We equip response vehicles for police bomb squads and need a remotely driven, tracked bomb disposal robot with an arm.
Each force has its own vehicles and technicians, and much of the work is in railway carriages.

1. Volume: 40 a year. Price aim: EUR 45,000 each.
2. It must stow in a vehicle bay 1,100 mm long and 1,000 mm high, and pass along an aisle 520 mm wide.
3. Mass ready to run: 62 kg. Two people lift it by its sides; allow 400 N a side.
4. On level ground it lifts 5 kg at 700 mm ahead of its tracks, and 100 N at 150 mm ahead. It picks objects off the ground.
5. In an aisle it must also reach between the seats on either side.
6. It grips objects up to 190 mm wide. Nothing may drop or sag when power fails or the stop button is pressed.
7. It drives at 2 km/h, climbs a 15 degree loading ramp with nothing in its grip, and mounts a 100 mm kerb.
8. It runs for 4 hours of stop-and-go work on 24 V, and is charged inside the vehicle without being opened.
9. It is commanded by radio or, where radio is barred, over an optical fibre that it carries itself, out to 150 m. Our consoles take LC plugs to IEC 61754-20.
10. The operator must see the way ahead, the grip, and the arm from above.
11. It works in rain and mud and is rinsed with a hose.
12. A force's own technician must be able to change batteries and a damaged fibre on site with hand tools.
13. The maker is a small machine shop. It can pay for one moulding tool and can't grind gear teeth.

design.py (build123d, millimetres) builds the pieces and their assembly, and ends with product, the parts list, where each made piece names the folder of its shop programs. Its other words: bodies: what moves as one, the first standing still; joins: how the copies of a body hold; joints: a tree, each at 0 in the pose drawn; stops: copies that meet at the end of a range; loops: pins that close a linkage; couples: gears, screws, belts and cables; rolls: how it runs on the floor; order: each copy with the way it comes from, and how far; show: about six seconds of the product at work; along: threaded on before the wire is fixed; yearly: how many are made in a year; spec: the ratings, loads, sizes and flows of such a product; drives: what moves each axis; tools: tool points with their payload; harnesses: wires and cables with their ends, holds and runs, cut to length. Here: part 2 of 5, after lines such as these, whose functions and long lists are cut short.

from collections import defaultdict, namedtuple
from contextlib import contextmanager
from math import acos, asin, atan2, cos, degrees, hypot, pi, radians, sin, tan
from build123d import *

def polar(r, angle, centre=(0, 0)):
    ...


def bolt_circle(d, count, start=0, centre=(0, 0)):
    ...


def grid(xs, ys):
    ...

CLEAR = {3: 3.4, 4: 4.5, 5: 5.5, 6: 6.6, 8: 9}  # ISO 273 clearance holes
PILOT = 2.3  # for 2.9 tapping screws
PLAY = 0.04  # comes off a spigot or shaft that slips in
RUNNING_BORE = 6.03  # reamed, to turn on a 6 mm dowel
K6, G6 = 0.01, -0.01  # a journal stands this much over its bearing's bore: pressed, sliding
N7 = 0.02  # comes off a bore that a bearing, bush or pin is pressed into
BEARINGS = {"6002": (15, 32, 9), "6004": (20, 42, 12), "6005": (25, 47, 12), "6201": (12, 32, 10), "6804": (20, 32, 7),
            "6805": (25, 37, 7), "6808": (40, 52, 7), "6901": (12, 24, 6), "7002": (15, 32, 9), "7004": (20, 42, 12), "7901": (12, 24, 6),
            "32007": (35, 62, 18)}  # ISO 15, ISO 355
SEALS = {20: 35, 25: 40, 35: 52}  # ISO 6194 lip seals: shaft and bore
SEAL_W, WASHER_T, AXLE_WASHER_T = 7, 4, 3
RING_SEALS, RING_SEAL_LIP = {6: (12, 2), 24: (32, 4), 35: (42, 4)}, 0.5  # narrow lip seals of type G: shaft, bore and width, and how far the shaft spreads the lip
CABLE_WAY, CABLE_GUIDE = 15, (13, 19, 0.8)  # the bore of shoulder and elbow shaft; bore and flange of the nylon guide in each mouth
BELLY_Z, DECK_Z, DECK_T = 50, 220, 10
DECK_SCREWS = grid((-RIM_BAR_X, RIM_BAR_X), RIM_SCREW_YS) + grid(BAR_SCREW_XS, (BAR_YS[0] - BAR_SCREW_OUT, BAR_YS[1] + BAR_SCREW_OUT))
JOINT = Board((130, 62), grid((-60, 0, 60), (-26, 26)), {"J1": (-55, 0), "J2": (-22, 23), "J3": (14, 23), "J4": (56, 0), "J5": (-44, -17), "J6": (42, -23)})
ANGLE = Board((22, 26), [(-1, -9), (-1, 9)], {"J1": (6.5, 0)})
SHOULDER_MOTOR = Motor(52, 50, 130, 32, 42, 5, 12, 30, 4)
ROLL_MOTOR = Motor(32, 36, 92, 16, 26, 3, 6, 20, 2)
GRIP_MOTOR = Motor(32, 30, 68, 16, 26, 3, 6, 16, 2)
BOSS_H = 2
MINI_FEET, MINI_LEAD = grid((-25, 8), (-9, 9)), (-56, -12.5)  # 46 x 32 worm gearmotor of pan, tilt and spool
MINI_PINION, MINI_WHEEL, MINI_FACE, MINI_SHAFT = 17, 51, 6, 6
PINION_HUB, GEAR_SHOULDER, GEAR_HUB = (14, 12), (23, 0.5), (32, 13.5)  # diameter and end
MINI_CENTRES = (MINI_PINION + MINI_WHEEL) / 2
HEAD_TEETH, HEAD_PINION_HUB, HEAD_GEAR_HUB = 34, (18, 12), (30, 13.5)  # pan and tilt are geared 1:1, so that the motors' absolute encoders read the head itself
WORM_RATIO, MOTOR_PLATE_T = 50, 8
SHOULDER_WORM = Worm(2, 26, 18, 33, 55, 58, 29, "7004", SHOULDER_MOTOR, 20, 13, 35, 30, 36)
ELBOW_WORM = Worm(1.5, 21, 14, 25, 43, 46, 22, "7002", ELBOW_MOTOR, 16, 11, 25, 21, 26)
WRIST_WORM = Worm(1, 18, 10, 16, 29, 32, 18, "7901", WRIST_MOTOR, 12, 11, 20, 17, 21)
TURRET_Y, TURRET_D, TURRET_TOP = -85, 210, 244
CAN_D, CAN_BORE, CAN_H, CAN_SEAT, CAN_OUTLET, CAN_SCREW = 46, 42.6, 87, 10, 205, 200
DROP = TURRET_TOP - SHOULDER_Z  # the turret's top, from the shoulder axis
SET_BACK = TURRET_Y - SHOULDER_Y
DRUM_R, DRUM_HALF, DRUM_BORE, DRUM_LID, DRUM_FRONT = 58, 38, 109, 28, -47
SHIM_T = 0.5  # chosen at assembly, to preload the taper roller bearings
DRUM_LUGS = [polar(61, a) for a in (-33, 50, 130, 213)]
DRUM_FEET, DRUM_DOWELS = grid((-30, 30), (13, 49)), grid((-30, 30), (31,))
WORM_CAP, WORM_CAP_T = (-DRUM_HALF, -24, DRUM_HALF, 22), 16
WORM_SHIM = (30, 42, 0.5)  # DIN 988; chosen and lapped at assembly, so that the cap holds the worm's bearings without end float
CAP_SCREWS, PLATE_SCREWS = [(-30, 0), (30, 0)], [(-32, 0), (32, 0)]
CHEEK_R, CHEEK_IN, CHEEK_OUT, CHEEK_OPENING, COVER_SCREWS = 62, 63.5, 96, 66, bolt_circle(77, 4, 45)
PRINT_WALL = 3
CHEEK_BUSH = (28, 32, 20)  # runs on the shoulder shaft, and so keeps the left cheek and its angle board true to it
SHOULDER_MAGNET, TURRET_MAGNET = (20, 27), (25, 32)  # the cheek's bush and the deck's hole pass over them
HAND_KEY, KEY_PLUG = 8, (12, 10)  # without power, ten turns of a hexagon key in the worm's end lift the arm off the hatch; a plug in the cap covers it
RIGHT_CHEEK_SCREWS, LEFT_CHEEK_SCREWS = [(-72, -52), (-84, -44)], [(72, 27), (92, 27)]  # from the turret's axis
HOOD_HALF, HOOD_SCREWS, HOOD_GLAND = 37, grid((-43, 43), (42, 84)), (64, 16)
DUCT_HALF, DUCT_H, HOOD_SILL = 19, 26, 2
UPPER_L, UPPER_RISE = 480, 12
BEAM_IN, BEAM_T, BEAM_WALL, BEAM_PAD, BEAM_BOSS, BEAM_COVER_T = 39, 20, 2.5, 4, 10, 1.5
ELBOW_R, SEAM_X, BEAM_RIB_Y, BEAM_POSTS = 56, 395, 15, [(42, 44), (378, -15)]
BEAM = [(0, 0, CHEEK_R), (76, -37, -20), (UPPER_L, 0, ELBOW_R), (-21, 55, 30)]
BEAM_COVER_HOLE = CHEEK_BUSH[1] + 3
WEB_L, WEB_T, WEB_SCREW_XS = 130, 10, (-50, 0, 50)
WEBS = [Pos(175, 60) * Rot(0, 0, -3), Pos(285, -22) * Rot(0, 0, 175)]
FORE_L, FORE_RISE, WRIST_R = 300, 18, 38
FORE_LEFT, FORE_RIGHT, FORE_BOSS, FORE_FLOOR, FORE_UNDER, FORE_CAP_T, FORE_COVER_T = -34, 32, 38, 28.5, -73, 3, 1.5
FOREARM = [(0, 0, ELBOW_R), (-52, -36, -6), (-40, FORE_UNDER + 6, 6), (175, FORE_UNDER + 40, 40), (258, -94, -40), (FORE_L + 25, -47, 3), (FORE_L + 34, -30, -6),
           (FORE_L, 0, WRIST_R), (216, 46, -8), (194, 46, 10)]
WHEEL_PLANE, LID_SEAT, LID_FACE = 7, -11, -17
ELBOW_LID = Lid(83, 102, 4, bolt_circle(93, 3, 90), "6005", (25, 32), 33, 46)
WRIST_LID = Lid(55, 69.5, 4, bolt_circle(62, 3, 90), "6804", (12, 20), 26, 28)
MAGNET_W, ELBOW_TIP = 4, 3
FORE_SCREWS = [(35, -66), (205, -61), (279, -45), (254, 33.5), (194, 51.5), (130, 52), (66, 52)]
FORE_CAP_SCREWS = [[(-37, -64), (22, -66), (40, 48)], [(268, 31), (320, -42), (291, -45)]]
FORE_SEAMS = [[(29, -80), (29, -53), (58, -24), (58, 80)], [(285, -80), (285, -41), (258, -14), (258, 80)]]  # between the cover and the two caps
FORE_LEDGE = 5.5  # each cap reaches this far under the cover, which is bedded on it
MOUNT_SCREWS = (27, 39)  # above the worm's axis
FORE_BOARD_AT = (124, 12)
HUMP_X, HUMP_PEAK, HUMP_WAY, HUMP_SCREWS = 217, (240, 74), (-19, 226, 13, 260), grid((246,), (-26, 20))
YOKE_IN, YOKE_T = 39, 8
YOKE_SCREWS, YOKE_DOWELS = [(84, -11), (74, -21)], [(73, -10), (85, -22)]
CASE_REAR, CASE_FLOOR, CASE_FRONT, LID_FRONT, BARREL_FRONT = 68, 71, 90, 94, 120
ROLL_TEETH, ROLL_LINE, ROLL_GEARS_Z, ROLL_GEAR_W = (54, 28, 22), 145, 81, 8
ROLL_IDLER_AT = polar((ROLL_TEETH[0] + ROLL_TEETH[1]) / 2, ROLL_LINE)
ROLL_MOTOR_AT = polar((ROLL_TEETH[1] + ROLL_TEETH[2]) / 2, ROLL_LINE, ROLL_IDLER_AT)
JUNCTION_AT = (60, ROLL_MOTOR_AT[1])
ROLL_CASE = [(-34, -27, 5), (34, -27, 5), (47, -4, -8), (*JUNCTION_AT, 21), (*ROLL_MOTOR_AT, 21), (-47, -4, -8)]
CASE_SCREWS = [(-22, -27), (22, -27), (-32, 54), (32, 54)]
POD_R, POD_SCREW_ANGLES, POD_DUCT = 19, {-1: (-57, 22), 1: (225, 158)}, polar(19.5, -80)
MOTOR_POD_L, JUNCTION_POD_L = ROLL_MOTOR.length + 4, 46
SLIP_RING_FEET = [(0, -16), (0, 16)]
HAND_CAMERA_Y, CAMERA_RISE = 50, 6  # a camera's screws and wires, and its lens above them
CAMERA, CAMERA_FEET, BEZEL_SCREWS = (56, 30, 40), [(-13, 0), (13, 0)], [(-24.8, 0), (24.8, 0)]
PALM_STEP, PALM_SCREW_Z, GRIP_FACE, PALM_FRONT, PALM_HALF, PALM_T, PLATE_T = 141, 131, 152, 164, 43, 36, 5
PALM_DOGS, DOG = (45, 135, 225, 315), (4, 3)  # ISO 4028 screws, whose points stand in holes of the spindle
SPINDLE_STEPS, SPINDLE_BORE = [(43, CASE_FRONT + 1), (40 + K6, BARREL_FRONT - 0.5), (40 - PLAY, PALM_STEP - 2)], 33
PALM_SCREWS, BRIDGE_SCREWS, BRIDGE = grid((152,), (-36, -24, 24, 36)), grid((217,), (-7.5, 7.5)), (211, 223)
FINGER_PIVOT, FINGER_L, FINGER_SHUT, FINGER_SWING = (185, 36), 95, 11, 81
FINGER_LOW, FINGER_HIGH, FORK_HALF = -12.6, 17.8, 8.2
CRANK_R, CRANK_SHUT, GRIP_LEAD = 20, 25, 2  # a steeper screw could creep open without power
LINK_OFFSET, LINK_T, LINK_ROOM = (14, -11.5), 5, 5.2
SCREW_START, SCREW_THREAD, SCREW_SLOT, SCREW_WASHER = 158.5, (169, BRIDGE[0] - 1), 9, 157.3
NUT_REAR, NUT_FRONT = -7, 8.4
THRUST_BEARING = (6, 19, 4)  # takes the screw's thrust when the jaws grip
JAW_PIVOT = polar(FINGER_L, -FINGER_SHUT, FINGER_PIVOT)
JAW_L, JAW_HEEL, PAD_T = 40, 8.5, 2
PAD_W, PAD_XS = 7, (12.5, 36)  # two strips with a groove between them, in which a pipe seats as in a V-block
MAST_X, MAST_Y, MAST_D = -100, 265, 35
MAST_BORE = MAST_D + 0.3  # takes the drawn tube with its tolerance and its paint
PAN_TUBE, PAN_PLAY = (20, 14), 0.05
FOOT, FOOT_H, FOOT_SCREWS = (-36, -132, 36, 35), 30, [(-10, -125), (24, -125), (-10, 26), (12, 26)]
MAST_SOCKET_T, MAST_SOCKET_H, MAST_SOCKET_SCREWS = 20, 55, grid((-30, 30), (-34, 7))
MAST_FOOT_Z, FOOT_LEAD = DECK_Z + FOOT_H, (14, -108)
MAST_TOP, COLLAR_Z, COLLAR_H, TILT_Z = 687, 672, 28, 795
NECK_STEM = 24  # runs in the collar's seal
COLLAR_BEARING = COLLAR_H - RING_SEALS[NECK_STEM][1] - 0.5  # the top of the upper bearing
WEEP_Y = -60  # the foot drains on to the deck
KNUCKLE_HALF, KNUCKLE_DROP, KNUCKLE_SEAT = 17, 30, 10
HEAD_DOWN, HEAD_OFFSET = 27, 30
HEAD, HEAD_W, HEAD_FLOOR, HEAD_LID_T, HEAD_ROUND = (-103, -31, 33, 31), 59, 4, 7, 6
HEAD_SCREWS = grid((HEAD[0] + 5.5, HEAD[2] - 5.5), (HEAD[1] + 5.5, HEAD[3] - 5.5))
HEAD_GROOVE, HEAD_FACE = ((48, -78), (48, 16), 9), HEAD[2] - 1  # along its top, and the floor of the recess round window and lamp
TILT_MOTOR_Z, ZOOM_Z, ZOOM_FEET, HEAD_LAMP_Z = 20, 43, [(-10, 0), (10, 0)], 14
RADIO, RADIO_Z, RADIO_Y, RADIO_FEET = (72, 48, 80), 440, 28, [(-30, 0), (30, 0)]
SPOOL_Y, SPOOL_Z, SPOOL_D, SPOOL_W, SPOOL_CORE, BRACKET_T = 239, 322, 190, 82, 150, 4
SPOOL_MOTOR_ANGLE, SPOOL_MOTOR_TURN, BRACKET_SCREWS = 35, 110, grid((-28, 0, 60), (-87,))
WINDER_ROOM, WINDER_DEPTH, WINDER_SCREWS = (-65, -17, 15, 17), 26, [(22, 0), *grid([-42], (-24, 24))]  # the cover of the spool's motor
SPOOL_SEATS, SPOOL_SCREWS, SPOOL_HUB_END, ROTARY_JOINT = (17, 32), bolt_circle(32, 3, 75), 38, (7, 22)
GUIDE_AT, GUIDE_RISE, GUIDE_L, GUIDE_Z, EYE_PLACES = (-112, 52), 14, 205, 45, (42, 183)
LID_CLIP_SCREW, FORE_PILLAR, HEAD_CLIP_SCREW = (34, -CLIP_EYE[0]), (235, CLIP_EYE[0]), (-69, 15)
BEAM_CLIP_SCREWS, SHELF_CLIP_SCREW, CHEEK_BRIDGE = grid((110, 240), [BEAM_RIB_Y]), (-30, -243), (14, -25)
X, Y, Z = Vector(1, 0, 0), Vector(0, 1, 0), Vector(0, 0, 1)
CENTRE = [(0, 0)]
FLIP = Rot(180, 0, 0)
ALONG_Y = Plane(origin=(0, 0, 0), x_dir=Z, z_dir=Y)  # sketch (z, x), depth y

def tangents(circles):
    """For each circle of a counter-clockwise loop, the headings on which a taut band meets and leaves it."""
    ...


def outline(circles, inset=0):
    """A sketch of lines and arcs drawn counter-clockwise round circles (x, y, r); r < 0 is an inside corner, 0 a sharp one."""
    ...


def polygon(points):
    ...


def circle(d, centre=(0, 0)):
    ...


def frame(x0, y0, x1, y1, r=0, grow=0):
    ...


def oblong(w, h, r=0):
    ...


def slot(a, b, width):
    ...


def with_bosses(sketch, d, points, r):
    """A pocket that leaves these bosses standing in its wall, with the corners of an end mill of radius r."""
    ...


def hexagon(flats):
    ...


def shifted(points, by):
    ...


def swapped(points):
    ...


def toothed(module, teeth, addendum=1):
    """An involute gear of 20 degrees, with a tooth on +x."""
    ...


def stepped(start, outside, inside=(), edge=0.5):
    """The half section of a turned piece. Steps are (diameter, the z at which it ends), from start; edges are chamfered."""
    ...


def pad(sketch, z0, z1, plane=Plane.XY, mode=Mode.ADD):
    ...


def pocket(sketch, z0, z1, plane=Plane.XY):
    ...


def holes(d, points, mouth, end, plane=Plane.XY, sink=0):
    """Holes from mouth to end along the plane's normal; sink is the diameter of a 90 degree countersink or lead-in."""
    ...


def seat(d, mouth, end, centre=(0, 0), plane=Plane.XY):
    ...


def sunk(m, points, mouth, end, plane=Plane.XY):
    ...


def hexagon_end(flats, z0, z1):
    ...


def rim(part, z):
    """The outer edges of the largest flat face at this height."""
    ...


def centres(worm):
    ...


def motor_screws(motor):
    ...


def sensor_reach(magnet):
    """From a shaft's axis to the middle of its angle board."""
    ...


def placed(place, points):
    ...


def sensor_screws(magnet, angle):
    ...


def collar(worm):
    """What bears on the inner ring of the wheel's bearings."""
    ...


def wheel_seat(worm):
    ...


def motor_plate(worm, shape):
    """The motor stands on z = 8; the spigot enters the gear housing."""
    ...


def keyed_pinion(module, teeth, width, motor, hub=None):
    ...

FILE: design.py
def make_can_lid():
    with BuildPart() as lid:
        revolve(stepped(-2, [(CAN_BORE - 0.1, 0), (CAN_D, 2)]), Axis.Z)
    return lid.part


def drum_outline():
    """The drum with its four screw lugs."""
    circles = []
    for x, y in DRUM_LUGS:
        angle = degrees(atan2(y, x))
        circles += [(*polar(DRUM_R + 10.5, angle - 14), -10), (x, y, 7), (*polar(DRUM_R + 10.5, angle + 14), -10), (0, 0, DRUM_R)]
    return circles


def make_shoulder_housing():
    """x toward the motor, y up, z to the left."""
    worm, axis = SHOULDER_WORM, (-centres(SHOULDER_WORM), 0)
    _, od, width = BEARINGS["32007"]
    with BuildPart() as housing:
        pad(outline([(DRUM_FRONT + 4, DROP + 4, 4), (worm.wall, DROP, 0), *drum_outline()[3:14], (DRUM_FRONT - 10, -51, -10)]), -DRUM_HALF, DRUM_HALF)
        pocket(outline([(0, 0, DRUM_R + 0.5), (46, -53, -10), (80, -43, 0), (80, 80, 0), (-80, 80, 0), (-80, -43, 0), (-46, -53, -10)]), DRUM_LID, DRUM_HALF)
        pocket(with_bosses(frame(-90, -22, 90, 90), 2 * DRUM_R - 3, CENTRE, 10.5), -DRUM_HALF, -DRUM_LID)  # a step that answers the lid's seam
        seat(DRUM_BORE, DRUM_LID, -worm.hub)
        seat(od - 2 * N7, -worm.hub, -worm.hub - width)
        seat(SEALS[worm.shaft], -DRUM_HALF, 0)
        holes(BEARINGS[worm.bearing][1], [axis], -DRUM_R - 10, worm.seat + BEARINGS[worm.bearing][2], Plane.YZ)
        seat(worm.spigot, worm.wall, 0, axis, Plane.YZ)
        holes(6, shifted(swapped(CAP_SCREWS), axis), DRUM_FRONT, DRUM_FRONT + 17, Plane.YZ)
        holes(5, shifted(swapped(PLATE_SCREWS), axis), worm.wall, worm.wall - 13, Plane.YZ)
        holes(5, DRUM_LUGS, DRUM_LID, DRUM_LID - 15)
        holes(6, DRUM_FEET, DROP, DROP + 16, ALONG_Y)
        holes(6 - N7, DRUM_DOWELS, DROP, DROP + 10, ALONG_Y)
    return housing.part


def make_shoulder_lid():
    _, od, width = BEARINGS["32007"]
    with BuildPart() as lid:
        pad(outline(drum_outline()), DRUM_LID + SHIM_T, DRUM_HALF)
        pad(circle(DRUM_BORE - 0.1), DRUM_LID - 4, DRUM_HALF)
        pad(circle(72), SHOULDER_WORM.hub + 1, DRUM_LID)
        seat(od - 2 * N7, SHOULDER_WORM.hub + 1, SHOULDER_WORM.hub + width)
        seat(SEALS[SHOULDER_WORM.shaft], DRUM_HALF, 0)
        sunk(5, DRUM_LUGS, DRUM_HALF, DRUM_LID)
    return lid.part


def make_lid_shim():
    with BuildPart() as shim:
        pad(outline(drum_outline()), 0, SHIM_T)
        pocket(circle(DRUM_BORE + 0.4), 0, SHIM_T)
        holes(CLEAR[5], DRUM_LUGS, SHIM_T, 0)
    return shim.part


def make_shoulder_shaft():
    """z to the right; the long end carries the ring magnet in the left cheek."""
    worm, end = SHOULDER_WORM, BEAM_IN + BEAM_BOSS
    with BuildPart() as shaft:
        revolve(stepped(-CHEEK_IN - 12, [(SHOULDER_MAGNET[0] - PLAY, -CHEEK_IN - 7.5), (CHEEK_BUSH[0] - PLAY, -end), (worm.shaft + K6, -worm.hub), (collar(worm), worm.hub - 1),
                                         (worm.shaft + K6, end)], [(CABLE_WAY, end)]), Axis.Z)
        for side in (-1, 1):
            hexagon_end(worm.hexagon, side * BEAM_IN, side * end)
        wheel_seat(worm)
    return shaft.part


def make_worm_cap():
    with BuildPart() as cap:
        pad(frame(*WORM_CAP, 3), 0, WORM_CAP_T)
        chamfer(rim(cap, WORM_CAP_T), 2)
        pocket(with_bosses(frame(-60, 7, 60, 60), 42 - PLAY, CENTRE, 5.5), 0, 7.5)  # clears the drum
        pad(circle(42 - PLAY), DRUM_FRONT + SHOULDER_WORM.seat + 12 + WORM_SHIM[2], 0)
        holes(34, CENTRE, -3, 2)
        holes(KEY_PLUG[0], CENTRE, WORM_CAP_T, 2)  # M12 x 1.5
        holes(CLEAR[6], CAP_SCREWS, WORM_CAP_T, 0)
        holes(11, CAP_SCREWS, WORM_CAP_T, WORM_CAP_T - 6)
    return cap.part


def make_shoulder_motor_plate():
    with BuildPart() as plate:
        motor_plate(SHOULDER_WORM, oblong(2 * DRUM_HALF, 55.6, 2))
        holes(CLEAR[5], PLATE_SCREWS, MOTOR_PLATE_T, 0)
        holes(9, PLATE_SCREWS, MOTOR_PLATE_T, MOTOR_PLATE_T - 5)
    return plate.part


def make_turret_hood():
    """Over the shoulder motor; about the turret's axis, on its top. Its front wall is bedded on the motor plate, and a sill closes the corners that overhang."""
    front = SHOULDER_WORM.wall + MOTOR_PLATE_T - SET_BACK + 0.2
    height = -DROP - centres(SHOULDER_WORM)
    arch = lambda wall: outline([(wall - HOOD_HALF, 0, 0), (HOOD_HALF - wall, 0, 0), (HOOD_HALF - 28, height + 4, 28 - wall), (28 - HOOD_HALF, height + 4, 28 - wall)])
    with BuildPart() as hood:
        pad(arch(0), -front, -front - SHOULDER_MOTOR.length - 4, Plane.XZ)
        fillet(hood.faces().sort_by(Axis.Y)[-1].edges().sort_by(Axis.Z)[1:], 4)
        for x, y in HOOD_SCREWS:
            pad(slot((x, y), (0.7 * x, y), 11), 0, 4)
        pocket(arch(PRINT_WALL), -front - PRINT_WALL, -front - SHOULDER_MOTOR.length - 1, Plane.XZ)
        pad(frame(PRINT_WALL - HOOD_HALF, 0, HOOD_HALF - PRINT_WALL, front + SHOULDER_MOTOR.length + 1) - circle(TURRET_D - 16), 0, HOOD_SILL)
        pocket(slot((0, 0), (0, height), SHOULDER_MOTOR.d + 0.6), -front, -front - PRINT_WALL, Plane.XZ)
        pocket(frame(PRINT_WALL - DUCT_HALF, 0, DUCT_HALF - PRINT_WALL, DUCT_H - PRINT_WALL), 0, HOOD_HALF, Plane.YZ)
        holes(7, [HOOD_GLAND], 0, -HOOD_HALF, Plane.YZ)
        holes(CLEAR[4], HOOD_SCREWS, 4, 0)
    return hood.part


def cheek_body(wall):
    """A cheek's outside, or the room in it; about the shoulder axis, z to the left. It flows down into the turret's rim."""
    with BuildPart() as body:
        pad(outline([(0, 0, CHEEK_R), (CHEEK_R - 45, DROP - 10, 45)], wall), CHEEK_IN + wall, CHEEK_OUT - wall)
        fillet(rim(body, CHEEK_OUT - wall), 16 - wall)
        r = TURRET_D / 2 - 3 - 2 * wall
        flare = polygon([(SET_BACK, DROP), (SET_BACK, 90), (SET_BACK - r - 110, 90), (SET_BACK - r - 110, DROP + 85), (SET_BACK - r, DROP)])
        revolve(flare, Axis((SET_BACK, 0, 0), Y), mode=Mode.INTERSECT)
    return body.part


TURRET_PLAN = Plane((SET_BACK, DROP, 0), x_dir=Z, z_dir=Y)  # the turret's top in the shoulder's frame


def cheek_shell():
    with BuildPart() as cheek:
        add(cheek_body(0))
        add(cheek_body(PRINT_WALL), mode=Mode.SUBTRACT)
        pad(circle(86), CHEEK_OUT - 9, CHEEK_OUT - 1)
        holes(CHEEK_OPENING + 0.5, CENTRE, CHEEK_OUT, CHEEK_OUT - 9)
        holes(PILOT, COVER_SCREWS, CHEEK_OUT, CHEEK_OUT - 9)
    return cheek.part


def make_right_cheek():
    with BuildPart() as cheek:
        add(cheek_shell())
        mirror(about=Plane.XY, mode=Mode.REPLACE)
        for point in RIGHT_CHEEK_SCREWS:
            pad(circle(14, point), 0, 110, TURRET_PLAN)
        holes(8.5, RIGHT_CHEEK_SCREWS, 160, 8, TURRET_PLAN)
        holes(CLEAR[4], RIGHT_CHEEK_SCREWS, 8, 0, TURRET_PLAN)
    return cheek.part


def make_left_cheek():
    """With the duct that brings the wires from the hood."""
    duct = [(CHEEK_IN + 7, -48, 4), (81, -44, 8), (90, DUCT_HALF - 8, 8), (HOOD_HALF - 6, DUCT_HALF - 4, 4), (HOOD_HALF - 6, 4 - DUCT_HALF, 4), (CHEEK_IN - 1, -DUCT_HALF - 4, -4)]
    with BuildPart() as cheek:
        add(cheek_shell())
        pad(outline(duct), 0, DUCT_H, TURRET_PLAN)
        for x, y in LEFT_CHEEK_SCREWS:
            pad(slot((x, y), (x - 4, 10), 11), 0, 8, TURRET_PLAN)
        pocket(outline(duct, PRINT_WALL), 0, DUCT_H - PRINT_WALL, TURRET_PLAN)
        pocket(frame(CHEEK_IN + 2 * PRINT_WALL, -60, 84, -40), 0, DUCT_H + 1, TURRET_PLAN)
        pocket(frame(0, -30, HOOD_HALF + 0.5, 30), 0, DUCT_H, TURRET_PLAN)
        holes(CLEAR[4], LEFT_CHEEK_SCREWS, 8, 0, TURRET_PLAN)
        pad(Rot(0, 0, 30) * Pos(sensor_reach(SHOULDER_MAGNET), 0) * oblong(*ANGLE.size, 2), CHEEK_IN + 1, CHEEK_IN + 7)
        holes(4, sensor_screws(SHOULDER_MAGNET, 30), CHEEK_IN + 7, CHEEK_IN + 1.5)  # M3 heat-set inserts
        pad(circle(CHEEK_BUSH[1] + 8), CHEEK_IN + 1, CHEEK_IN + 7)
        seat(CHEEK_BUSH[1], CHEEK_IN, CHEEK_IN + 7)
        pad(Pos(*CHEEK_BRIDGE) * oblong(5, 10), CHEEK_IN + 1, CHEEK_IN + 8)  # for a cable tie
        pocket(Pos(*CHEEK_BRIDGE) * oblong(5, 5), CHEEK_IN + PRINT_WALL, CHEEK_IN + 5.5)
    return cheek.part


def make_end_cover():
    with BuildPart() as cover:
        revolve(stepped(-2, [(CHEEK_OPENING, 0), (88, 3), (66, 8)], [(60, 1), (0, 4), (24, 6), (50, 8)], 1), Axis.Z)
        holes(CLEAR[3], COVER_SCREWS, 3, 0)
    return cover.part


# ======== Upper arm
def edge_points(a, b, xs, inset):
    """Points at these x, inset from the straight edge that runs from circle a to circle b."""
    heading = tangents([a, b])[0][1]
    x0, y0 = polar(a[2] - inset, heading - 90, a)
    return [(x, y0 + (x - x0) * tan(radians(heading))) for x in xs]


BEAM_SCREWS = edge_points(BEAM[2], BEAM[3], (0, 125, 250, 380), 4) + edge_points(BEAM[1], BEAM[2], (135, 250, 380), 4) + [polar(CHEEK_R - 4, 225), *BEAM_POSTS]
ELBOW_COVER_SCREWS = edge_points(BEAM[2], BEAM[3], [SEAM_X + 10], 4) + edge_points(BEAM[1], BEAM[2], [SEAM_X + 10], 4) + bolt_circle(2 * ELBOW_R - 8, 8, 45, (UPPER_L, 0))[::6]
WEB_SCREWS = [p for web in WEBS for p in placed(web, grid(WEB_SCREW_XS, [0]))]


def beam_blank():
    """z = 0 is the inner face; the pockets open outward."""
    pad(outline(BEAM), 0, BEAM_T)
    pocket(with_bosses(outline(BEAM, BEAM_WALL + 1), 8, BEAM_SCREWS + ELBOW_COVER_SCREWS, 5.5), BEAM_WALL, BEAM_T)
    pad(slot((70, BEAM_RIB_Y), (UPPER_L - 60, BEAM_RIB_Y), 10), 0, BEAM_PAD)  # stiffens the floor and carries the cable clips
    for point in BEAM_POSTS:
        pad(circle(8, point), 0, BEAM_T)
    pad(circle(56), 0, BEAM_BOSS)
    pad(circle(48, (UPPER_L, 0)), 0, BEAM_BOSS)
    pocket(hexagon(SHOULDER_WORM.hexagon), 0, BEAM_BOSS)
    holes(3, BEAM_SCREWS + ELBOW_COVER_SCREWS, BEAM_T, BEAM_T - 10)
    holes(CLEAR[5], WEB_SCREWS, BEAM_WALL, 0)


def make_left_beam():
    with BuildPart() as beam:
        beam_blank()
        chamfer(rim(beam, 0), 3)
        seat(37 - N7, 0, 7, (UPPER_L, 0))
        holes(33, [(UPPER_L, 0)], 0, BEAM_BOSS)
    return beam.part


def make_right_beam():
    with BuildPart() as beam:
        beam_blank()
        chamfer(rim(beam, 0), 3)
        pocket(Pos(UPPER_L, 0) * hexagon(ELBOW_WORM.hexagon), 0, BEAM_BOSS)
        holes(3, BEAM_CLIP_SCREWS, BEAM_PAD, 0)
        mirror(about=Plane.XY, mode=Mode.REPLACE)
    return beam.part


def make_beam_cover():
    with BuildPart() as cover:
        pad(outline(BEAM), 0, BEAM_COVER_T)
        pocket(frame(SEAM_X - 0.5, -100, 600, 100), 0, BEAM_COVER_T)
        holes(CLEAR[3], BEAM_SCREWS, 0, BEAM_COVER_T)
        holes(BEAM_COVER_HOLE, CENTRE, 0, BEAM_COVER_T)
    return cover.part


def make_elbow_cover():
    with BuildPart() as cover:
        pad(outline(BEAM), 0, BEAM_COVER_T)
        pocket(frame(-100, -100, SEAM_X + 0.5, 100), 0, BEAM_COVER_T)
        holes(CLEAR[3], ELBOW_COVER_SCREWS, 0, BEAM_COVER_T)
        holes(16, [(UPPER_L, 0)], 0, BEAM_COVER_T)
    return cover.part


def make_web():
    with BuildPart() as web:
        pad(oblong(WEB_L, 2 * BEAM_IN), -WEB_T / 2, WEB_T / 2)
        pocket(oblong(WEB_L - 12, 2 * BEAM_IN - 34, 8), -WEB_T / 2, WEB_T / 2 - 3)
        for side in (-1, 1):
            holes(5, grid([0], WEB_SCREW_XS), side * BEAM_IN, side * (BEAM_IN - 13), ALONG_Y)
    return web.part


# ======== Forearm
FORE_DRIVES = ((0, 1, ELBOW_WORM, ELBOW_LID), (FORE_L, -1, WRIST_WORM, WRIST_LID))  # axis, way to the motor


def mount_screws(x, way, worm):
    return [(x + way * (worm.wall + MOTOR_PLATE_T / 2), up - centres(worm)) for up in MOUNT_SCREWS]


FORE_BAY = ELBOW_WORM.wall, FORE_L - WRIST_WORM.wall, 7.5  # its two ends, and its corners


def bay_pockets():
    rear, front, r = FORE_BAY
    return [outline([(rear, FORE_UNDER + 3.5, 0), (186, -62, r), (205, -60, -9), (front, -51, 0), (front - r, 21, r), (205, 37, -8), (185, 41, r), (rear + r, 41, r)]),
            with_bosses(frame(rear, 20, 189, ELBOW_R - 3.5), 9, FORE_SCREWS[-2:], r)]


def make_forearm():
    rear, front, r = FORE_BAY
    with BuildPart() as arm:
        pad(outline(FOREARM), FORE_LEFT, FORE_RIGHT)
        chamfer(rim(arm, FORE_RIGHT), 2)
        for room in bay_pockets():
            pocket(room, FORE_LEFT, FORE_FLOOR)
        pocket(frame(-31, FORE_UNDER + 3, 16, -54, r), FORE_LEFT, LID_SEAT - 2)  # lightening pockets, under the elbow cap and the right beam
        pocket(Face(Wire([Edge.make_circle(40, start_angle=45, end_angle=200)]).offset_2d(11.5)), WHEEL_PLANE + ELBOW_WORM.hub + 4, FORE_RIGHT)
        for corner in ((rear, -62), (front, -51 + r)):  # reliefs, so that the motor plates seat
            pocket(circle(2 * r, corner), FORE_LEFT, FORE_FLOOR)
        for x, way, worm, lid in FORE_DRIVES:
            _, od, width = BEARINGS[lid.bearing]
            hub, axis = WHEEL_PLANE + worm.hub, (-centres(worm), WHEEL_PLANE)
            pad(circle(od + 8, (x, 0)), FORE_RIGHT, FORE_BOSS)
            holes(lid.flange + 1, [(x, 0)], FORE_LEFT, LID_SEAT)
            holes(lid.spigot, [(x, 0)], LID_SEAT, hub)
            seat(od, hub, hub + width, (x, 0))
            holes(min(od - 4, SEALS[worm.shaft]), [(x, 0)], hub, FORE_BOSS)
            seat(SEALS[worm.shaft], FORE_BOSS, FORE_BOSS - SEAL_W, (x, 0))
            holes(lid.m, shifted(lid.screws, (x, 0)), LID_SEAT, LID_SEAT + 8.5)
            holes(BEARINGS[worm.bearing][1], [axis], x - way * 70, x + way * (worm.seat + BEARINGS[worm.bearing][2]), Plane.YZ)
            holes(lid.plug + 1, [axis], x - way * 70, x - way * lid.mouth, Plane.YZ)
            holes(lid.plug, [axis], x - way * 70, x - way * (worm.seat + BEARINGS[worm.bearing][2] - 1), Plane.YZ)
            holes(worm.spigot, [axis], x, x + way * worm.wall, Plane.YZ)
            sunk(4, mount_screws(x, way, worm), FORE_RIGHT, FORE_FLOOR)
        holes(3, sum(FORE_CAP_SCREWS, FORE_SCREWS), FORE_LEFT, FORE_LEFT + 12)
        holes(4.2, shifted(JOINT.holes, FORE_BOARD_AT), FORE_RIGHT, FORE_FLOOR)
        holes(3, [FORE_PILLAR], FORE_RIGHT, FORE_FLOOR)
        pocket(frame(*HUMP_WAY, 6), WRIST_R, 20, ALONG_Y)
        holes(4, swapped(HUMP_SCREWS), WRIST_R, 20, ALONG_Y)
    return arm.part


def beyond_seam(end, x, gap):
    """All that lies between a seam, moved by gap, and this x."""
    return polygon([*shifted(FORE_SEAMS[end], (gap, 0)), (x, 80), (x, -80)])


def trunnion_cap(end):
    """Its spigot sits in the forearm's bore, and its trunnion runs in the left beam or the left yoke."""
    (x, way, _, lid), face = FORE_DRIVES[end], FORE_LEFT - FORE_CAP_T
    with BuildPart() as cap:
        pad(outline(FOREARM), face, FORE_LEFT)
        pocket(beyond_seam(end, x + way * 400, 0), face, FORE_LEFT)
        pad(circle(28.5, (x, 0)), -BEAM_IN, face)
        pad(circle(25 - PLAY, (x, 0)), -BEAM_IN - 7, face)
        pad(circle(lid.flange + 1 - PLAY, (x, 0)), FORE_LEFT, FORE_LEFT + 2)
        chamfer(rim(cap, -BEAM_IN - 7) + rim(cap, FORE_LEFT + 2), 0.5)
        pocket(circle(lid.flange - 3, (x, 0)), FORE_LEFT, FORE_LEFT + 2)
        ledge = beyond_seam(end, x + way * 400, -way * 2.5) - beyond_seam(end, x + way * 400, way * FORE_LEDGE)
        for room in bay_pockets()[:2 - end]:
            pad(Face(room.outer_wire().offset_2d(-0.2)) & ledge, FORE_LEFT, FORE_LEFT + 2)
        sunk(3, FORE_CAP_SCREWS[end], face, FORE_LEFT)
    return cap.part


def make_elbow_cap():
    return trunnion_cap(0)


def make_wrist_cap():
    with BuildPart() as cap:
        add(trunnion_cap(1))
        holes(16, [(FORE_L, 0)], FORE_LEFT, -BEAM_IN - 7, sink=20)
    return cap.part


def make_forearm_cover():
    """It comes off by itself, over the board, the plugs and both motors."""
    face = FORE_LEFT - FORE_COVER_T
    with BuildPart() as cover:
        pad(outline(FOREARM), face, FORE_LEFT)
        for end, (x, way, _, _) in enumerate(FORE_DRIVES):
            pocket(beyond_seam(end, x - way * 100, way * 0.5), face, FORE_LEFT)
        holes(CLEAR[3], FORE_SCREWS, face, FORE_LEFT)
    return cover.part


def make_wrist_hatch():
    shape = lambda wall: outline([(HUMP_X + wall, WRIST_R, 0), (FORE_L - 5 * wall, WRIST_R, 0), (FORE_L - 5 * wall, WRIST_R + 3 + 2 * wall, 0), (*HUMP_PEAK, 6 - wall), (HUMP_X + 6, 56, 6 - wall)])
    left = FORE_LEFT - FORE_COVER_T
    with BuildPart() as hatch:
        pad(shape(0), left, FORE_RIGHT - 2)
        pocket(shape(PRINT_WALL), left + PRINT_WALL, FORE_RIGHT - 2 - PRINT_WALL)
        for point in swapped(HUMP_SCREWS):
            pad(circle(12, point), WRIST_R, HUMP_PEAK[1], ALONG_Y)
        holes(8, swapped(HUMP_SCREWS), 90, WRIST_R + 4, ALONG_Y)
        holes(CLEAR[4], swapped(HUMP_SCREWS), 90, WRIST_R, ALONG_Y)
    return hatch.part


def bearing_lid(lid, sensor_angle, clip_screws=()):
    _, od, width = BEARINGS[lid.bearing]
    inner = LID_FACE + 2 + width
    with BuildPart() as plate:
        revolve(stepped(LID_FACE, [(lid.flange, LID_SEAT), (lid.spigot - PLAY, min(inner, -6))], [(od - 4, LID_FACE + 2), (od, min(inner, -6))]), Axis.Z)
        holes(CLEAR[lid.m], lid.screws, LID_FACE, LID_SEAT)
        holes(3, sensor_screws(lid.magnet, sensor_angle), LID_FACE, inner)
        for point in clip_screws:
            holes(3, [point], LID_FACE, inner)
    return plate.part


def make_elbow_lid():
    return bearing_lid(ELBOW_LID, 45, [LID_CLIP_SCREW])


def make_wrist_lid():
    return bearing_lid(WRIST_LID, 150)


def joint_shaft(worm, lid, bore, end, tip=()):
    """z to the right, from the wheel's middle."""
    journal = LID_FACE + 2 + BEARINGS[lid.bearing][2] - WHEEL_PLANE
    start = LID_FACE - MAGNET_W - 1 - WHEEL_PLANE
    steps = [(lid.magnet[0] - PLAY, start + MAGNET_W + 0.5), (worm.shaft + K6, journal), (collar(worm), worm.hub - 1), (worm.shaft + K6, end), *tip]
    revolve(stepped(start, steps, [(bore, steps[-1][1])]), Axis.Z)
    hexagon_end(worm.hexagon, BEAM_IN - WHEEL_PLANE, end)
    wheel_seat(worm)


def make_elbow_shaft():
    end = BEAM_IN + BEAM_BOSS - WHEEL_PLANE
    with BuildPart() as shaft:
        joint_shaft(ELBOW_WORM, ELBOW_LID, CABLE_WAY, end, [(20, end + ELBOW_TIP)])
        revolve(stepped(end, [(22, end + 1.3)], [(19, end + 1.3)], 0), Axis.Z, mode=Mode.SUBTRACT)  # DIN 471 groove
    return shaft.part


def make_wrist_shaft():
    end = YOKE_IN + YOKE_T - WHEEL_PLANE - 0.3
    with BuildPart() as shaft:
        joint_shaft(WRIST_WORM, WRIST_LID, 0, end)
        holes(6, CENTRE, end, end - 17)
    return shaft.part


def plug_length(worm, lid):
    return lid.mouth - worm.seat - BEARINGS[worm.bearing][2]


def worm_plug(worm, lid):
    """A fine-threaded plug that preloads the worm's bearings; a pin spanner turns it."""
    length = plug_length(worm, lid)
    with BuildPart() as plug:
        revolve(stepped(0, [(lid.plug - 2.5, 1.5), (lid.plug, length)], [(lid.plug - 7, 1), (0, length)], 0.3), Axis.Z)
        holes(3.2, bolt_circle(lid.plug - 12, 2), length, length - 2.5)
    return plug.part


def make_elbow_plug():
    return worm_plug(ELBOW_WORM, ELBOW_LID)


def make_wrist_plug():
    return worm_plug(WRIST_WORM, WRIST_LID)


def motor_mount(worm, way):
    """x across the forearm, y up."""
    floor, open_side = -way * (FORE_FLOOR - WHEEL_PLANE), way * (WHEEL_PLANE - LID_SEAT - 0.5)
    with BuildPart() as mount:
        motor_plate(worm, frame(min(floor, open_side), -worm.motor.d / 2, max(floor, open_side), MOUNT_SCREWS[1] + 6, 2))
        holes(4, grid(MOUNT_SCREWS, [MOTOR_PLATE_T / 2]), floor, floor + way * 13, Plane.YZ)
    return mount.part


def make_elbow_motor_plate():
    return motor_mount(ELBOW_WORM, 1)


def make_wrist_motor_plate():
    return motor_mount(WRIST_WORM, -1)


# ======== Hand
def yoke_blank(r):
    pad(outline([(0, 0, r), (CASE_FRONT - 3, -24, 3), (CASE_FRONT - 3, -7, 3), (CASE_REAR - 2, 16, -20)]), 0, YOKE_T)
    holes(CLEAR[5], YOKE_SCREWS, YOKE_T, 0)
    holes(4, YOKE_DOWELS, YOKE_T, 0)


def make_right_yoke():
    with BuildPart() as yoke:
        yoke_blank(16)
        pocket(hexagon(WRIST_WORM.hexagon), 0, YOKE_T)
    return yoke.part

def make_left_yoke():
    with BuildPart() as yoke:
        yoke_blank(24)
        seat(37 - N7, YOKE_T, 1)
        holes(33, CENTRE, 1, 0)
    return yoke.part


def pod_screws(side):
    return [polar(POD_R + 2, angle) for angle in POD_SCREW_ANGLES[side]]


def make_roll_case():
    duct = shifted([POD_DUCT], ROLL_MOTOR_AT)[0]
    room = [(0, 0, 29), (38, 6, -8), (*JUNCTION_AT, 17.5), (*CASE_SCREWS[3], -4.5), (20, 50, 6), (-14, 50, 6), (*CASE_SCREWS[2], -4.5),
            (*ROLL_MOTOR_AT, 17.5), (*duct, 5.5), (-36, -2, -6)]
    with BuildPart() as case:
        pad(outline(ROLL_CASE), CASE_REAR, CASE_FRONT)
        pocket(outline(room), CASE_FLOOR, CASE_FRONT)
        pad(circle(11, ROLL_IDLER_AT), CASE_FLOOR, ROLL_GEARS_Z)
        holes(6 - N7, [ROLL_IDLER_AT], ROLL_GEARS_Z, CASE_REAR)
        holes(ROLL_MOTOR.boss, [ROLL_MOTOR_AT], CASE_FLOOR, CASE_REAR)
        holes(24, [JUNCTION_AT], CASE_FLOOR, CASE_REAR)
        holes(7, [duct], CASE_FLOOR, CASE_REAR)
        holes(CLEAR[3], shifted(motor_screws(ROLL_MOTOR) + pod_screws(-1), ROLL_MOTOR_AT) + shifted(pod_screws(1), JUNCTION_AT), CASE_FLOOR, CASE_REAR)
        holes(3, SLIP_RING_FEET, CASE_FLOOR, CASE_REAR)
        holes(3, CASE_SCREWS, CASE_FRONT, CASE_FRONT - 10)
        for side in (-1, 1):
            holes(5, swapped(YOKE_SCREWS), side * YOKE_IN, side * 10, Plane.YZ)
            holes(4 - N7, swapped(YOKE_DOWELS), side * YOKE_IN, side * (YOKE_IN - 7), Plane.YZ)
    return case.part


def make_roll_housing():
    with BuildPart() as housing:
        pad(outline(ROLL_CASE), CASE_FRONT, LID_FRONT)
        pad(circle(62), LID_FRONT, BARREL_FRONT)
        chamfer(rim(housing, BARREL_FRONT), 2)
        seat(52, CASE_FRONT, CASE_FRONT + 8)  # the rear 6808 slides in, on its spindle
        seat(52 - N7, BARREL_FRONT, BARREL_FRONT - 7)
        holes(48.5, CENTRE, CASE_FRONT, BARREL_FRONT)
        holes(CLEAR[3], CASE_SCREWS + shifted(CAMERA_FEET, (0, HAND_CAMERA_Y)), CASE_FRONT, LID_FRONT)
        holes(8.3, [(0, HAND_CAMERA_Y)], CASE_FRONT, LID_FRONT)
        holes(6, [ROLL_IDLER_AT], CASE_FRONT, LID_FRONT)
    return housing.part


def pod(length, side, part):
    """A can behind the roll case; z = 0 is its mouth."""
    pad(circle(2 * POD_R), -length, 0)
    fillet(rim(part, -length), 5)
    for point in pod_screws(side):
        pad(circle(7, point), -10, 0)
    pocket(circle(2 * POD_R - 5), PRINT_WALL - length, 0)
    holes(PILOT, pod_screws(side), 0, -8)


def make_motor_pod():
    with BuildPart() as can:
        pod(MOTOR_POD_L, -1, can)
        pad(slot(POD_DUCT, (0, 0), 11), -52, 0)
        pocket(slot(POD_DUCT, (0, 0), 8), -50, 0)
        pocket(circle(2 * POD_R - 5), -53, 0)
    return can.part


def make_junction_pod():
    with BuildPart() as can:
        pod(JUNCTION_POD_L, 1, can)
        holes(12.3, CENTRE, -JUNCTION_POD_L, 0)
    return can.part


def make_roll_spindle():
    with BuildPart() as spindle:
        pad(toothed(1, ROLL_TEETH[0]), ROLL_GEARS_Z, ROLL_GEARS_Z + ROLL_GEAR_W)
        revolve(stepped(ROLL_GEARS_Z + 1, SPINDLE_STEPS), Axis.Z)
        holes(SPINDLE_BORE, CENTRE, ROLL_GEARS_Z, PALM_STEP)
        for angle in PALM_DOGS:
            holes(DOG[0], [(0, PALM_SCREW_Z)], 21, 10, Plane.YZ.rotated((0, 0, angle)))
    return spindle.part


def make_roll_idler():
    with BuildPart() as idler:
        pad(toothed(1, ROLL_TEETH[1]), 0, CASE_FRONT - ROLL_GEARS_Z - 0.2)
        holes(RUNNING_BORE, CENTRE, 0, 10)
    return idler.part


def make_roll_pinion():
    return keyed_pinion(1, ROLL_TEETH[2], ROLL_GEAR_W, ROLL_MOTOR)


def make_camera_case():
    width, height, length = CAMERA
    with BuildPart() as case:
        pad(oblong(width, height, 11), 0, length)
        pocket(oblong(44, 24, 6), 18, length)
        pocket(oblong(36, 21, 6), 8, 18)
        holes(8, [(0, -CAMERA_RISE)], 0, 8)
        holes(3, shifted(CAMERA_FEET, (0, -CAMERA_RISE)), 0, 8)
        holes(3, BEZEL_SCREWS, length, length - 9)
    return case.part


def make_camera_bezel():
    with BuildPart() as bezel:
        pad(oblong(*CAMERA[:2], 11), 0, 2)
        holes(16, [(-10, 0), (10, 0)], 0, 2)
        holes(3.2, BEZEL_SCREWS, 0, 2)
    return bezel.part


def make_palm():
    with BuildPart() as palm:
        pad(oblong(2 * PALM_HALF, PALM_T, 2), PALM_STEP, PALM_FRONT)
        pad(circle(52), BARREL_FRONT + 1, PALM_STEP)
        pad(circle(43.5), BARREL_FRONT, PALM_STEP)
        holes(40, CENTRE, BARREL_FRONT, PALM_STEP - 1.5)
        holes(SPINDLE_BORE, CENTRE, BARREL_FRONT, GRIP_FACE)
        holes(GRIP_MOTOR.boss, CENTRE, GRIP_FACE, GRIP_FACE + BOSS_H + 0.3)
        holes(16, CENTRE, PALM_FRONT, SCREW_WASHER)  # the floor takes the screw's thrust when the jaws are run open
        holes(8.5, CENTRE, PALM_FRONT, GRIP_FACE)
        sunk(3, motor_screws(GRIP_MOTOR), PALM_FRONT, GRIP_FACE)
        for side in (-1, 1):
            holes(4, PALM_SCREWS, side * PALM_T / 2, side * 5, ALONG_Y)
            pocket(Pos(side * 28.5, 0) * oblong(23, PALM_T - 6, 7.5), GRIP_FACE + 4, PALM_FRONT)
        for angle in PALM_DOGS:
            holes(6, [(0, PALM_SCREW_Z)], 26, 10, Plane.YZ.rotated((0, 0, angle)))
    return palm.part


# The gripper's flat pieces: x toward the jaws, y to the left, z up.
def both_sides(point):
    return [point, (point[0], -point[1])]


LINK_PIVOT = shifted([LINK_OFFSET], FINGER_PIVOT)[0]


def make_palm_plate():
    x, y = FINGER_PIVOT
    with BuildPart() as plate:
        pad(outline([(PALM_STEP + 4, 3 - PALM_HALF, 3), (x, -y, 8), (BRIDGE[1] - 6, -7.5, 7), (BRIDGE[1] - 6, 7.5, 7), (x, y, 8), (PALM_STEP + 4, PALM_HALF - 3, 3)]), 0, PLATE_T)
        sunk(4, PALM_SCREWS + BRIDGE_SCREWS, PLATE_T, 0)
        holes(6 - N7, both_sides(FINGER_PIVOT), PLATE_T, 0)
        holes(6, both_sides(LINK_PIVOT), PLATE_T, 0)
    return plate.part


def make_screw_bridge():
    with BuildPart() as bridge:
        pad(frame(BRIDGE[0], -12, BRIDGE[1], 12, 2), -PALM_T / 2, PALM_T / 2)
        for side in (-1, 1):
            holes(4, BRIDGE_SCREWS, side * PALM_T / 2, side * 6)
        holes(8 - N7, CENTRE, *BRIDGE, Plane.YZ)
        holes(THRUST_BEARING[1] + 1, CENTRE, BRIDGE[0], SCREW_THREAD[1] + THRUST_BEARING[2], Plane.YZ)
    return bridge.part


def make_grip_screw():
    """Tr 12 x 2."""
    start = SCREW_START
    with BuildPart() as screw:
        revolve(stepped(start, [(12, SCREW_THREAD[1]), (6 - PLAY, BRIDGE[1] - 3)], [(GRIP_MOTOR.shaft, start + 11), (0, BRIDGE[1] - 3)], 0.3), Axis.Z)
        pocket(slot((0, start - 1), (0, start + SCREW_SLOT), GRIP_MOTOR.key), 0, 7, Plane.YZ)
    return screw.part


def make_grip_nut():
    with BuildPart() as nut:
        pad(frame(NUT_REAR, -29, NUT_FRONT, 29, 2), -8, 8)
        pad(frame(NUT_REAR, -9, NUT_FRONT, 9), -10, 10)
        for side in (-1, 1):
            pocket(slot((0, side * 15), (0, side * 35), 5.06), -8, 8)
        holes(12, CENTRE, NUT_REAR, NUT_FRONT, Plane.YZ)
    return nut.part


FINGER_CRANK = polar(CRANK_R, FINGER_SHUT - 90 - CRANK_SHUT)


def make_left_finger():
    with BuildPart() as finger:
        pad(outline([(0, 0, 8), (*FINGER_CRANK, 5.5), (40, -23, -10), (64, -12, 8), (FINGER_L, 0, 7)]), FINGER_LOW, FINGER_HIGH)
        chamfer(rim(finger, FINGER_HIGH), 1.5)
        pocket(frame(-FORK_HALF, -30, FORK_HALF, 22, 5.5), -30, 30, ALONG_Y)
        pocket(frame(-FORK_HALF, FINGER_L - 20, FORK_HALF, FINGER_L + 30, 5.5), -30, 30, ALONG_Y)
        pocket(slot((32, -2.7), (65, -2.7), 13), FINGER_LOW, FINGER_HIGH - 3)
        holes(RUNNING_BORE, CENTRE, FINGER_HIGH, FINGER_LOW)
        holes(6 - N7, [(FINGER_L, 0)], FINGER_HIGH, FINGER_LOW)
        holes(5 - N7, [FINGER_CRANK], FINGER_HIGH, FINGER_LOW)
    return finger.part


def make_right_finger():
    with BuildPart() as finger:
        add(make_left_finger())
        mirror(about=Plane.XZ, mode=Mode.REPLACE)
    return finger.part


JAW_FACE = PAD_T - JAW_PIVOT[1]


def make_jaw():
    with BuildPart() as jaw:
        pad(outline([(0, 0, 7), (JAW_HEEL - 2, JAW_FACE, 0), (JAW_L, JAW_FACE, 0), (JAW_L - 3, JAW_FACE + 5, 3)]), FINGER_LOW, -FINGER_LOW)
        pocket(circle(30, (sum(PAD_XS) / 2, JAW_FACE - 13)), FINGER_LOW, -FINGER_LOW)
        for side in (-1, 1):
            pocket(frame(-10, -20, JAW_HEEL, 10), side * 8, side * 20)
        holes(RUNNING_BORE, CENTRE, 8, -8)
        holes(5, [LINK_OFFSET], -FINGER_LOW, FINGER_LOW)
    return jaw.part


def make_jaw_pad():
    with BuildPart() as rubber:
        pad(oblong(PAD_W, 25, 1), 0, PAD_T)
    return rubber.part


def make_finger_link():
    with BuildPart() as link:
        pad(slot((0, 0), (FINGER_L, 0), 12), 0, LINK_T)
        holes(5, CENTRE, LINK_T, 0)
        holes(6, [(FINGER_L, 0)], LINK_T, 0)
    return link.part


# ======== Mast and camera head
MINI_SCREW_Z, WHEEL_SCREW_Z = 9, 10  # the set screws in the two gears' hubs


def motor_pinion(teeth, hub, m):
    with BuildPart() as pinion:
        pad(toothed(1, teeth), 0, MINI_FACE)
        pad(circle(hub[0]), MINI_FACE, hub[1])
        holes(MINI_SHAFT, CENTRE, 0, hub[1])
        holes(m, [(0, MINI_SCREW_Z)], hub[0] / 2, 0, Plane.YZ)
    return pinion.part


def make_small_pinion():
    return motor_pinion(MINI_PINION, PINION_HUB, 3)


def make_head_pinion():
    return motor_pinion(HEAD_TEETH, HEAD_PINION_HUB, 4)


def tube_gear(teeth, hub):
    with BuildPart() as gear:
        pad(circle(GEAR_SHOULDER[0]), 0, GEAR_SHOULDER[1])
        pad(toothed(1, teeth), GEAR_SHOULDER[1], GEAR_SHOULDER[1] + MINI_FACE)
        pad(circle(hub[0]), MINI_FACE, hub[1])
        holes(PAN_TUBE[0], CENTRE, 0, hub[1])
        holes(4, [(0, WHEEL_SCREW_Z)], hub[0] / 2, 0, Plane.YZ)
    return gear.part


def make_small_gear():
    return tube_gear(MINI_WHEEL, GEAR_HUB)


def make_head_gear():
    return tube_gear(HEAD_TEETH, HEAD_GEAR_HUB)


PAN_MOTOR_AT = Pos(0, -MINI_CENTRES) * Rot(0, 0, 90)


def deck_screw_notches(height):
    """They leave the four deck screws under the mast open to a key"""
    for x, y in shifted(DECK_SCREWS, (-MAST_X, -MAST_Y)):
        if FOOT[0] < x < FOOT[2] and y > FOOT[1]:
            pocket(slot((x, y), (2 * x, y), 11), 0, height)


def make_mast_foot():
    """About the mast's axis, on the deck; the pan motor hangs in it."""
    with BuildPart() as foot:
        pad(frame(*FOOT, 8), 0, FOOT_H)
        deck_screw_notches(FOOT_H)
        chamfer(rim(foot, FOOT_H), 1)
        pocket(frame(-19, -118, 26, -17, 5.5), 0, FOOT_H - 3)
        pocket(frame(-12, -30, 26, 12, 5.5), 0, FOOT_H - 10)
        pocket(frame(0, WEEP_Y - 2.5, FOOT[2], WEEP_Y + 2.5), 0, 2)
        seat(32 - N7, FOOT_H, FOOT_H - 7)
        holes(28, CENTRE, FOOT_H, 0)
        holes(11, placed(PAN_MOTOR_AT, CENTRE), FOOT_H, 0)
        holes(12.3, [FOOT_LEAD], FOOT_H, 0)
        sunk(3, placed(PAN_MOTOR_AT, MINI_FEET), FOOT_H, 0)
        sunk(5, FOOT_SCREWS, FOOT_H, 0)
        holes(4, MAST_SOCKET_SCREWS, FOOT_H, FOOT_H - 12)
        holes(5, [(SPOOL_Y - x - MAST_Y, SPOOL_Z + y - DECK_Z) for x, y in BRACKET_SCREWS], FOOT[0], FOOT[0] + 13, Plane.YZ)
    return foot.part


MAST_SCREW_ZS = (MAST_SOCKET_T + 10, MAST_SOCKET_H - 8)


def make_mast_socket():
    with BuildPart() as socket:
        pad(frame(FOOT[0], -64, FOOT[2], FOOT[3], 8), 0, MAST_SOCKET_T)
        deck_screw_notches(MAST_SOCKET_T)
        pad(circle(48), 0, MAST_SOCKET_H)
        chamfer(rim(socket, MAST_SOCKET_H), 1)
        pocket(slot((0, 0), (0, -MINI_CENTRES), HEAD_TEETH + 5), 0, 15)
        holes(MAST_BORE, CENTRE, MAST_SOCKET_H, MAST_SOCKET_T)
        seat(RING_SEALS[MAST_D][0], MAST_SOCKET_H, MAST_SOCKET_H - RING_SEALS[MAST_D][1])
        holes(26, CENTRE, MAST_SOCKET_T, 0)
        holes(CLEAR[4], MAST_SOCKET_SCREWS, MAST_SOCKET_T, 0)
        holes(8, MAST_SOCKET_SCREWS, MAST_SOCKET_T, MAST_SOCKET_T - 7)
        holes(5, grid([0], MAST_SCREW_ZS), 24, 0, Plane.YZ)
    return socket.part


def make_mast_tube():
    with BuildPart() as tube:
        pad(circle(MAST_D), 0, MAST_TOP - MAST_FOOT_Z - MAST_SOCKET_T)
        pocket(circle(MAST_D - 5), 0, MAST_TOP)
    return tube.part


def make_pan_tube():
    """z = 0 on the lower bearing."""
    top = TILT_Z - KNUCKLE_SEAT - 1 - MAST_FOOT_Z
    with BuildPart() as tube:
        pad(circle(PAN_TUBE[0] - PAN_PLAY), -7, top)
        pocket(circle(PAN_TUBE[1]), -7, top)
    return tube.part


def make_mast_collar():
    with BuildPart() as ring:
        revolve(stepped(0, [(44, COLLAR_H - 6), (48, COLLAR_H)], [(MAST_BORE, MAST_TOP - COLLAR_Z), (28, COLLAR_BEARING - 7), (32 - N7, COLLAR_H)]), Axis.Z)
        holes(5, [(0, 10)], 22, 0, Plane.YZ)
    return ring.part


def make_neck():
    top = TILT_Z - KNUCKLE_DROP - COLLAR_Z - COLLAR_H
    with BuildPart() as neck:
        revolve(stepped(COLLAR_BEARING - COLLAR_H, [(NECK_STEM, 1), (33, top)], [(20.5, top)], 0.3), Axis.Z)
    return neck.part


def make_knuckle():
    """About the tilt axis: y up, z to the right."""
    end = HEAD_OFFSET + HEAD_FLOOR + 13.5
    with BuildPart() as knuckle:
        pad(outline([(0, 0, KNUCKLE_HALF), (-KNUCKLE_HALF, -KNUCKLE_DROP, 0), (KNUCKLE_HALF, -KNUCKLE_DROP, 0)]), -KNUCKLE_HALF, KNUCKLE_HALF)
        chamfer(rim(knuckle, KNUCKLE_HALF) + rim(knuckle, -KNUCKLE_HALF), 3)
        pad(circle(23), 0, HEAD_OFFSET + HEAD_FLOOR - 14)
        pad(circle(20 - PLAY), 0, end)
        chamfer(rim(knuckle, end), 0.5)
        holes(13, CENTRE, end, -7, sink=15)
        holes(20, CENTRE, -KNUCKLE_DROP, -KNUCKLE_SEAT, ALONG_Y)
        holes(12, CENTRE, -KNUCKLE_DROP, 0, ALONG_Y)
        holes(5, [(-KNUCKLE_DROP + 9, 0)], KNUCKLE_HALF, 0, Plane.YZ)
    return knuckle.part


TILT_MOTOR_AT = Pos(-MINI_CENTRES, 0, TILT_MOTOR_Z) * FLIP


def make_head_case():
    """x the way it looks, y up, z to the right."""
    with BuildPart() as case:
        pad(frame(*HEAD, 8), 0, HEAD_W)
        fillet(rim(case, 0), HEAD_ROUND)
        pad(circle(40), HEAD_FLOOR - 16, 0)
        pocket(frame(*HEAD, 20, -3), HEAD_FLOOR, HEAD_W)
        holes(32 - N7, CENTRE, HEAD_FLOOR, HEAD_FLOOR - 14)
        holes(28, CENTRE, HEAD_FLOOR, HEAD_FLOOR - 16)
        sunk(3, placed(TILT_MOTOR_AT, MINI_FEET[:2]), 0, HEAD_FLOOR)
        holes(3, [HEAD_CLIP_SCREW], HEAD_FLOOR, 0)
        holes(3, HEAD_SCREWS, HEAD_W, HEAD_W - 10)
        pocket(slot(*HEAD_GROOVE), HEAD[3] - 1.2, HEAD[3], ALONG_Y)
        pocket(frame(-17, HEAD_ROUND + 0.2, 17, HEAD_W - 1.5, 8), HEAD_FACE, HEAD[2], Plane.YZ)
        holes(20, [(0, ZOOM_Z)], HEAD[2], HEAD[2] - 6, Plane.YZ)
        holes(26, [(0, ZOOM_Z)], HEAD[2], HEAD[2] - 1.5, Plane.YZ)
        holes(12, [(0, HEAD_LAMP_Z)], HEAD[2], HEAD[2] - 6, Plane.YZ)
    return case.part


def make_head_lid():
    top = HEAD_W + HEAD_LID_T
    with BuildPart() as lid:
        pad(frame(*HEAD, 8), HEAD_W, top)
        fillet(rim(lid, top), HEAD_ROUND)
        holes(CLEAR[3], HEAD_SCREWS + ZOOM_FEET, top, HEAD_W)
        holes(6, HEAD_SCREWS + ZOOM_FEET, top, HEAD_W + 3)
    return lid.part


def make_radio_clamp():
    with BuildPart() as clamp:
        pad(outline([(0, 0, 23), (26, 12.5, -5.5), (35, 18, 0), (35, RADIO_Y, 0), (-35, RADIO_Y, 0), (-35, 18, 0), (-26, 12.5, -5.5)]), -8, 8)
        seat(MAST_BORE, 8, -8)
        holes(CLEAR[4], swapped(RADIO_FEET), RADIO_Y, 10, ALONG_Y)
        holes(5, CENTRE, -23, 0, ALONG_Y)
    return clamp.part


# ======== Spool
SPOOL_MOTOR_AT = Pos(*polar(MINI_CENTRES, SPOOL_MOTOR_ANGLE), -BRACKET_T) * Rot(0, 0, SPOOL_MOTOR_TURN)


def make_spool_bracket():
    with BuildPart() as bracket:
        pad(outline([(-48, -92, 8), (88, -92, 8), (84, -26, 12), (30, 27, 20), (*GUIDE_AT, 10), (-86, -30, -30)]), -BRACKET_T, 0)
        holes(10.2, CENTRE, 0, -BRACKET_T)
        holes(RING_SEALS[MINI_SHAFT][0], placed(SPOOL_MOTOR_AT, CENTRE), 0, -BRACKET_T)
        holes(3, placed(SPOOL_MOTOR_AT, WINDER_SCREWS), 0, -BRACKET_T)
        sunk(3, placed(SPOOL_MOTOR_AT, MINI_FEET), 0, -BRACKET_T)
        sunk(5, BRACKET_SCREWS, 0, -BRACKET_T)
        holes(CLEAR[5], [GUIDE_AT], 0, -BRACKET_T)
    return bracket.part


def make_winder_cover():
    """Over the spool's motor; z = 0 lies on the bracket, and the wires enter from the front."""
    top = -WINDER_DEPTH - PRINT_WALL
    with BuildPart() as cover:
        pad(frame(*WINDER_ROOM, 3, PRINT_WALL), top, 0)
        fillet(rim(cover, top), 3)
        for x, y in WINDER_SCREWS:
            pad(slot((x, y), (min(x, 0), y / 2), 9), -4, 0)
        pocket(frame(*WINDER_ROOM, 3), -WINDER_DEPTH, 0)
        holes(7, swapped([MINI_LEAD]), 0, -30, ALONG_Y)
        holes(CLEAR[3], WINDER_SCREWS, -4, 0)
    return cover.part


def make_spool_axle():
    end = SPOOL_HUB_END - 0.5
    with BuildPart() as axle:
        revolve(stepped(-11, [(10, 0), (12 + K6, SPOOL_SEATS[0] + 6), (15, SPOOL_SEATS[1]), (12 + K6, end)], edge=0.3), Axis.Z)
        holes(5, CENTRE, end, -11)
        holes(ROTARY_JOINT[0], CENTRE, end, end - ROTARY_JOINT[1])
    return axle.part


def make_spool_hub():
    with BuildPart() as hub:
        revolve(stepped(1, [(20 - PLAY, 14.5), (39, SPOOL_HUB_END)], [(13, SPOOL_SEATS[0] - 1), (19, SPOOL_SEATS[0]), (24, SPOOL_HUB_END)], 0.3), Axis.Z)
        holes(4, SPOOL_SCREWS, SPOOL_HUB_END, SPOOL_HUB_END - 13)
    return hub.part
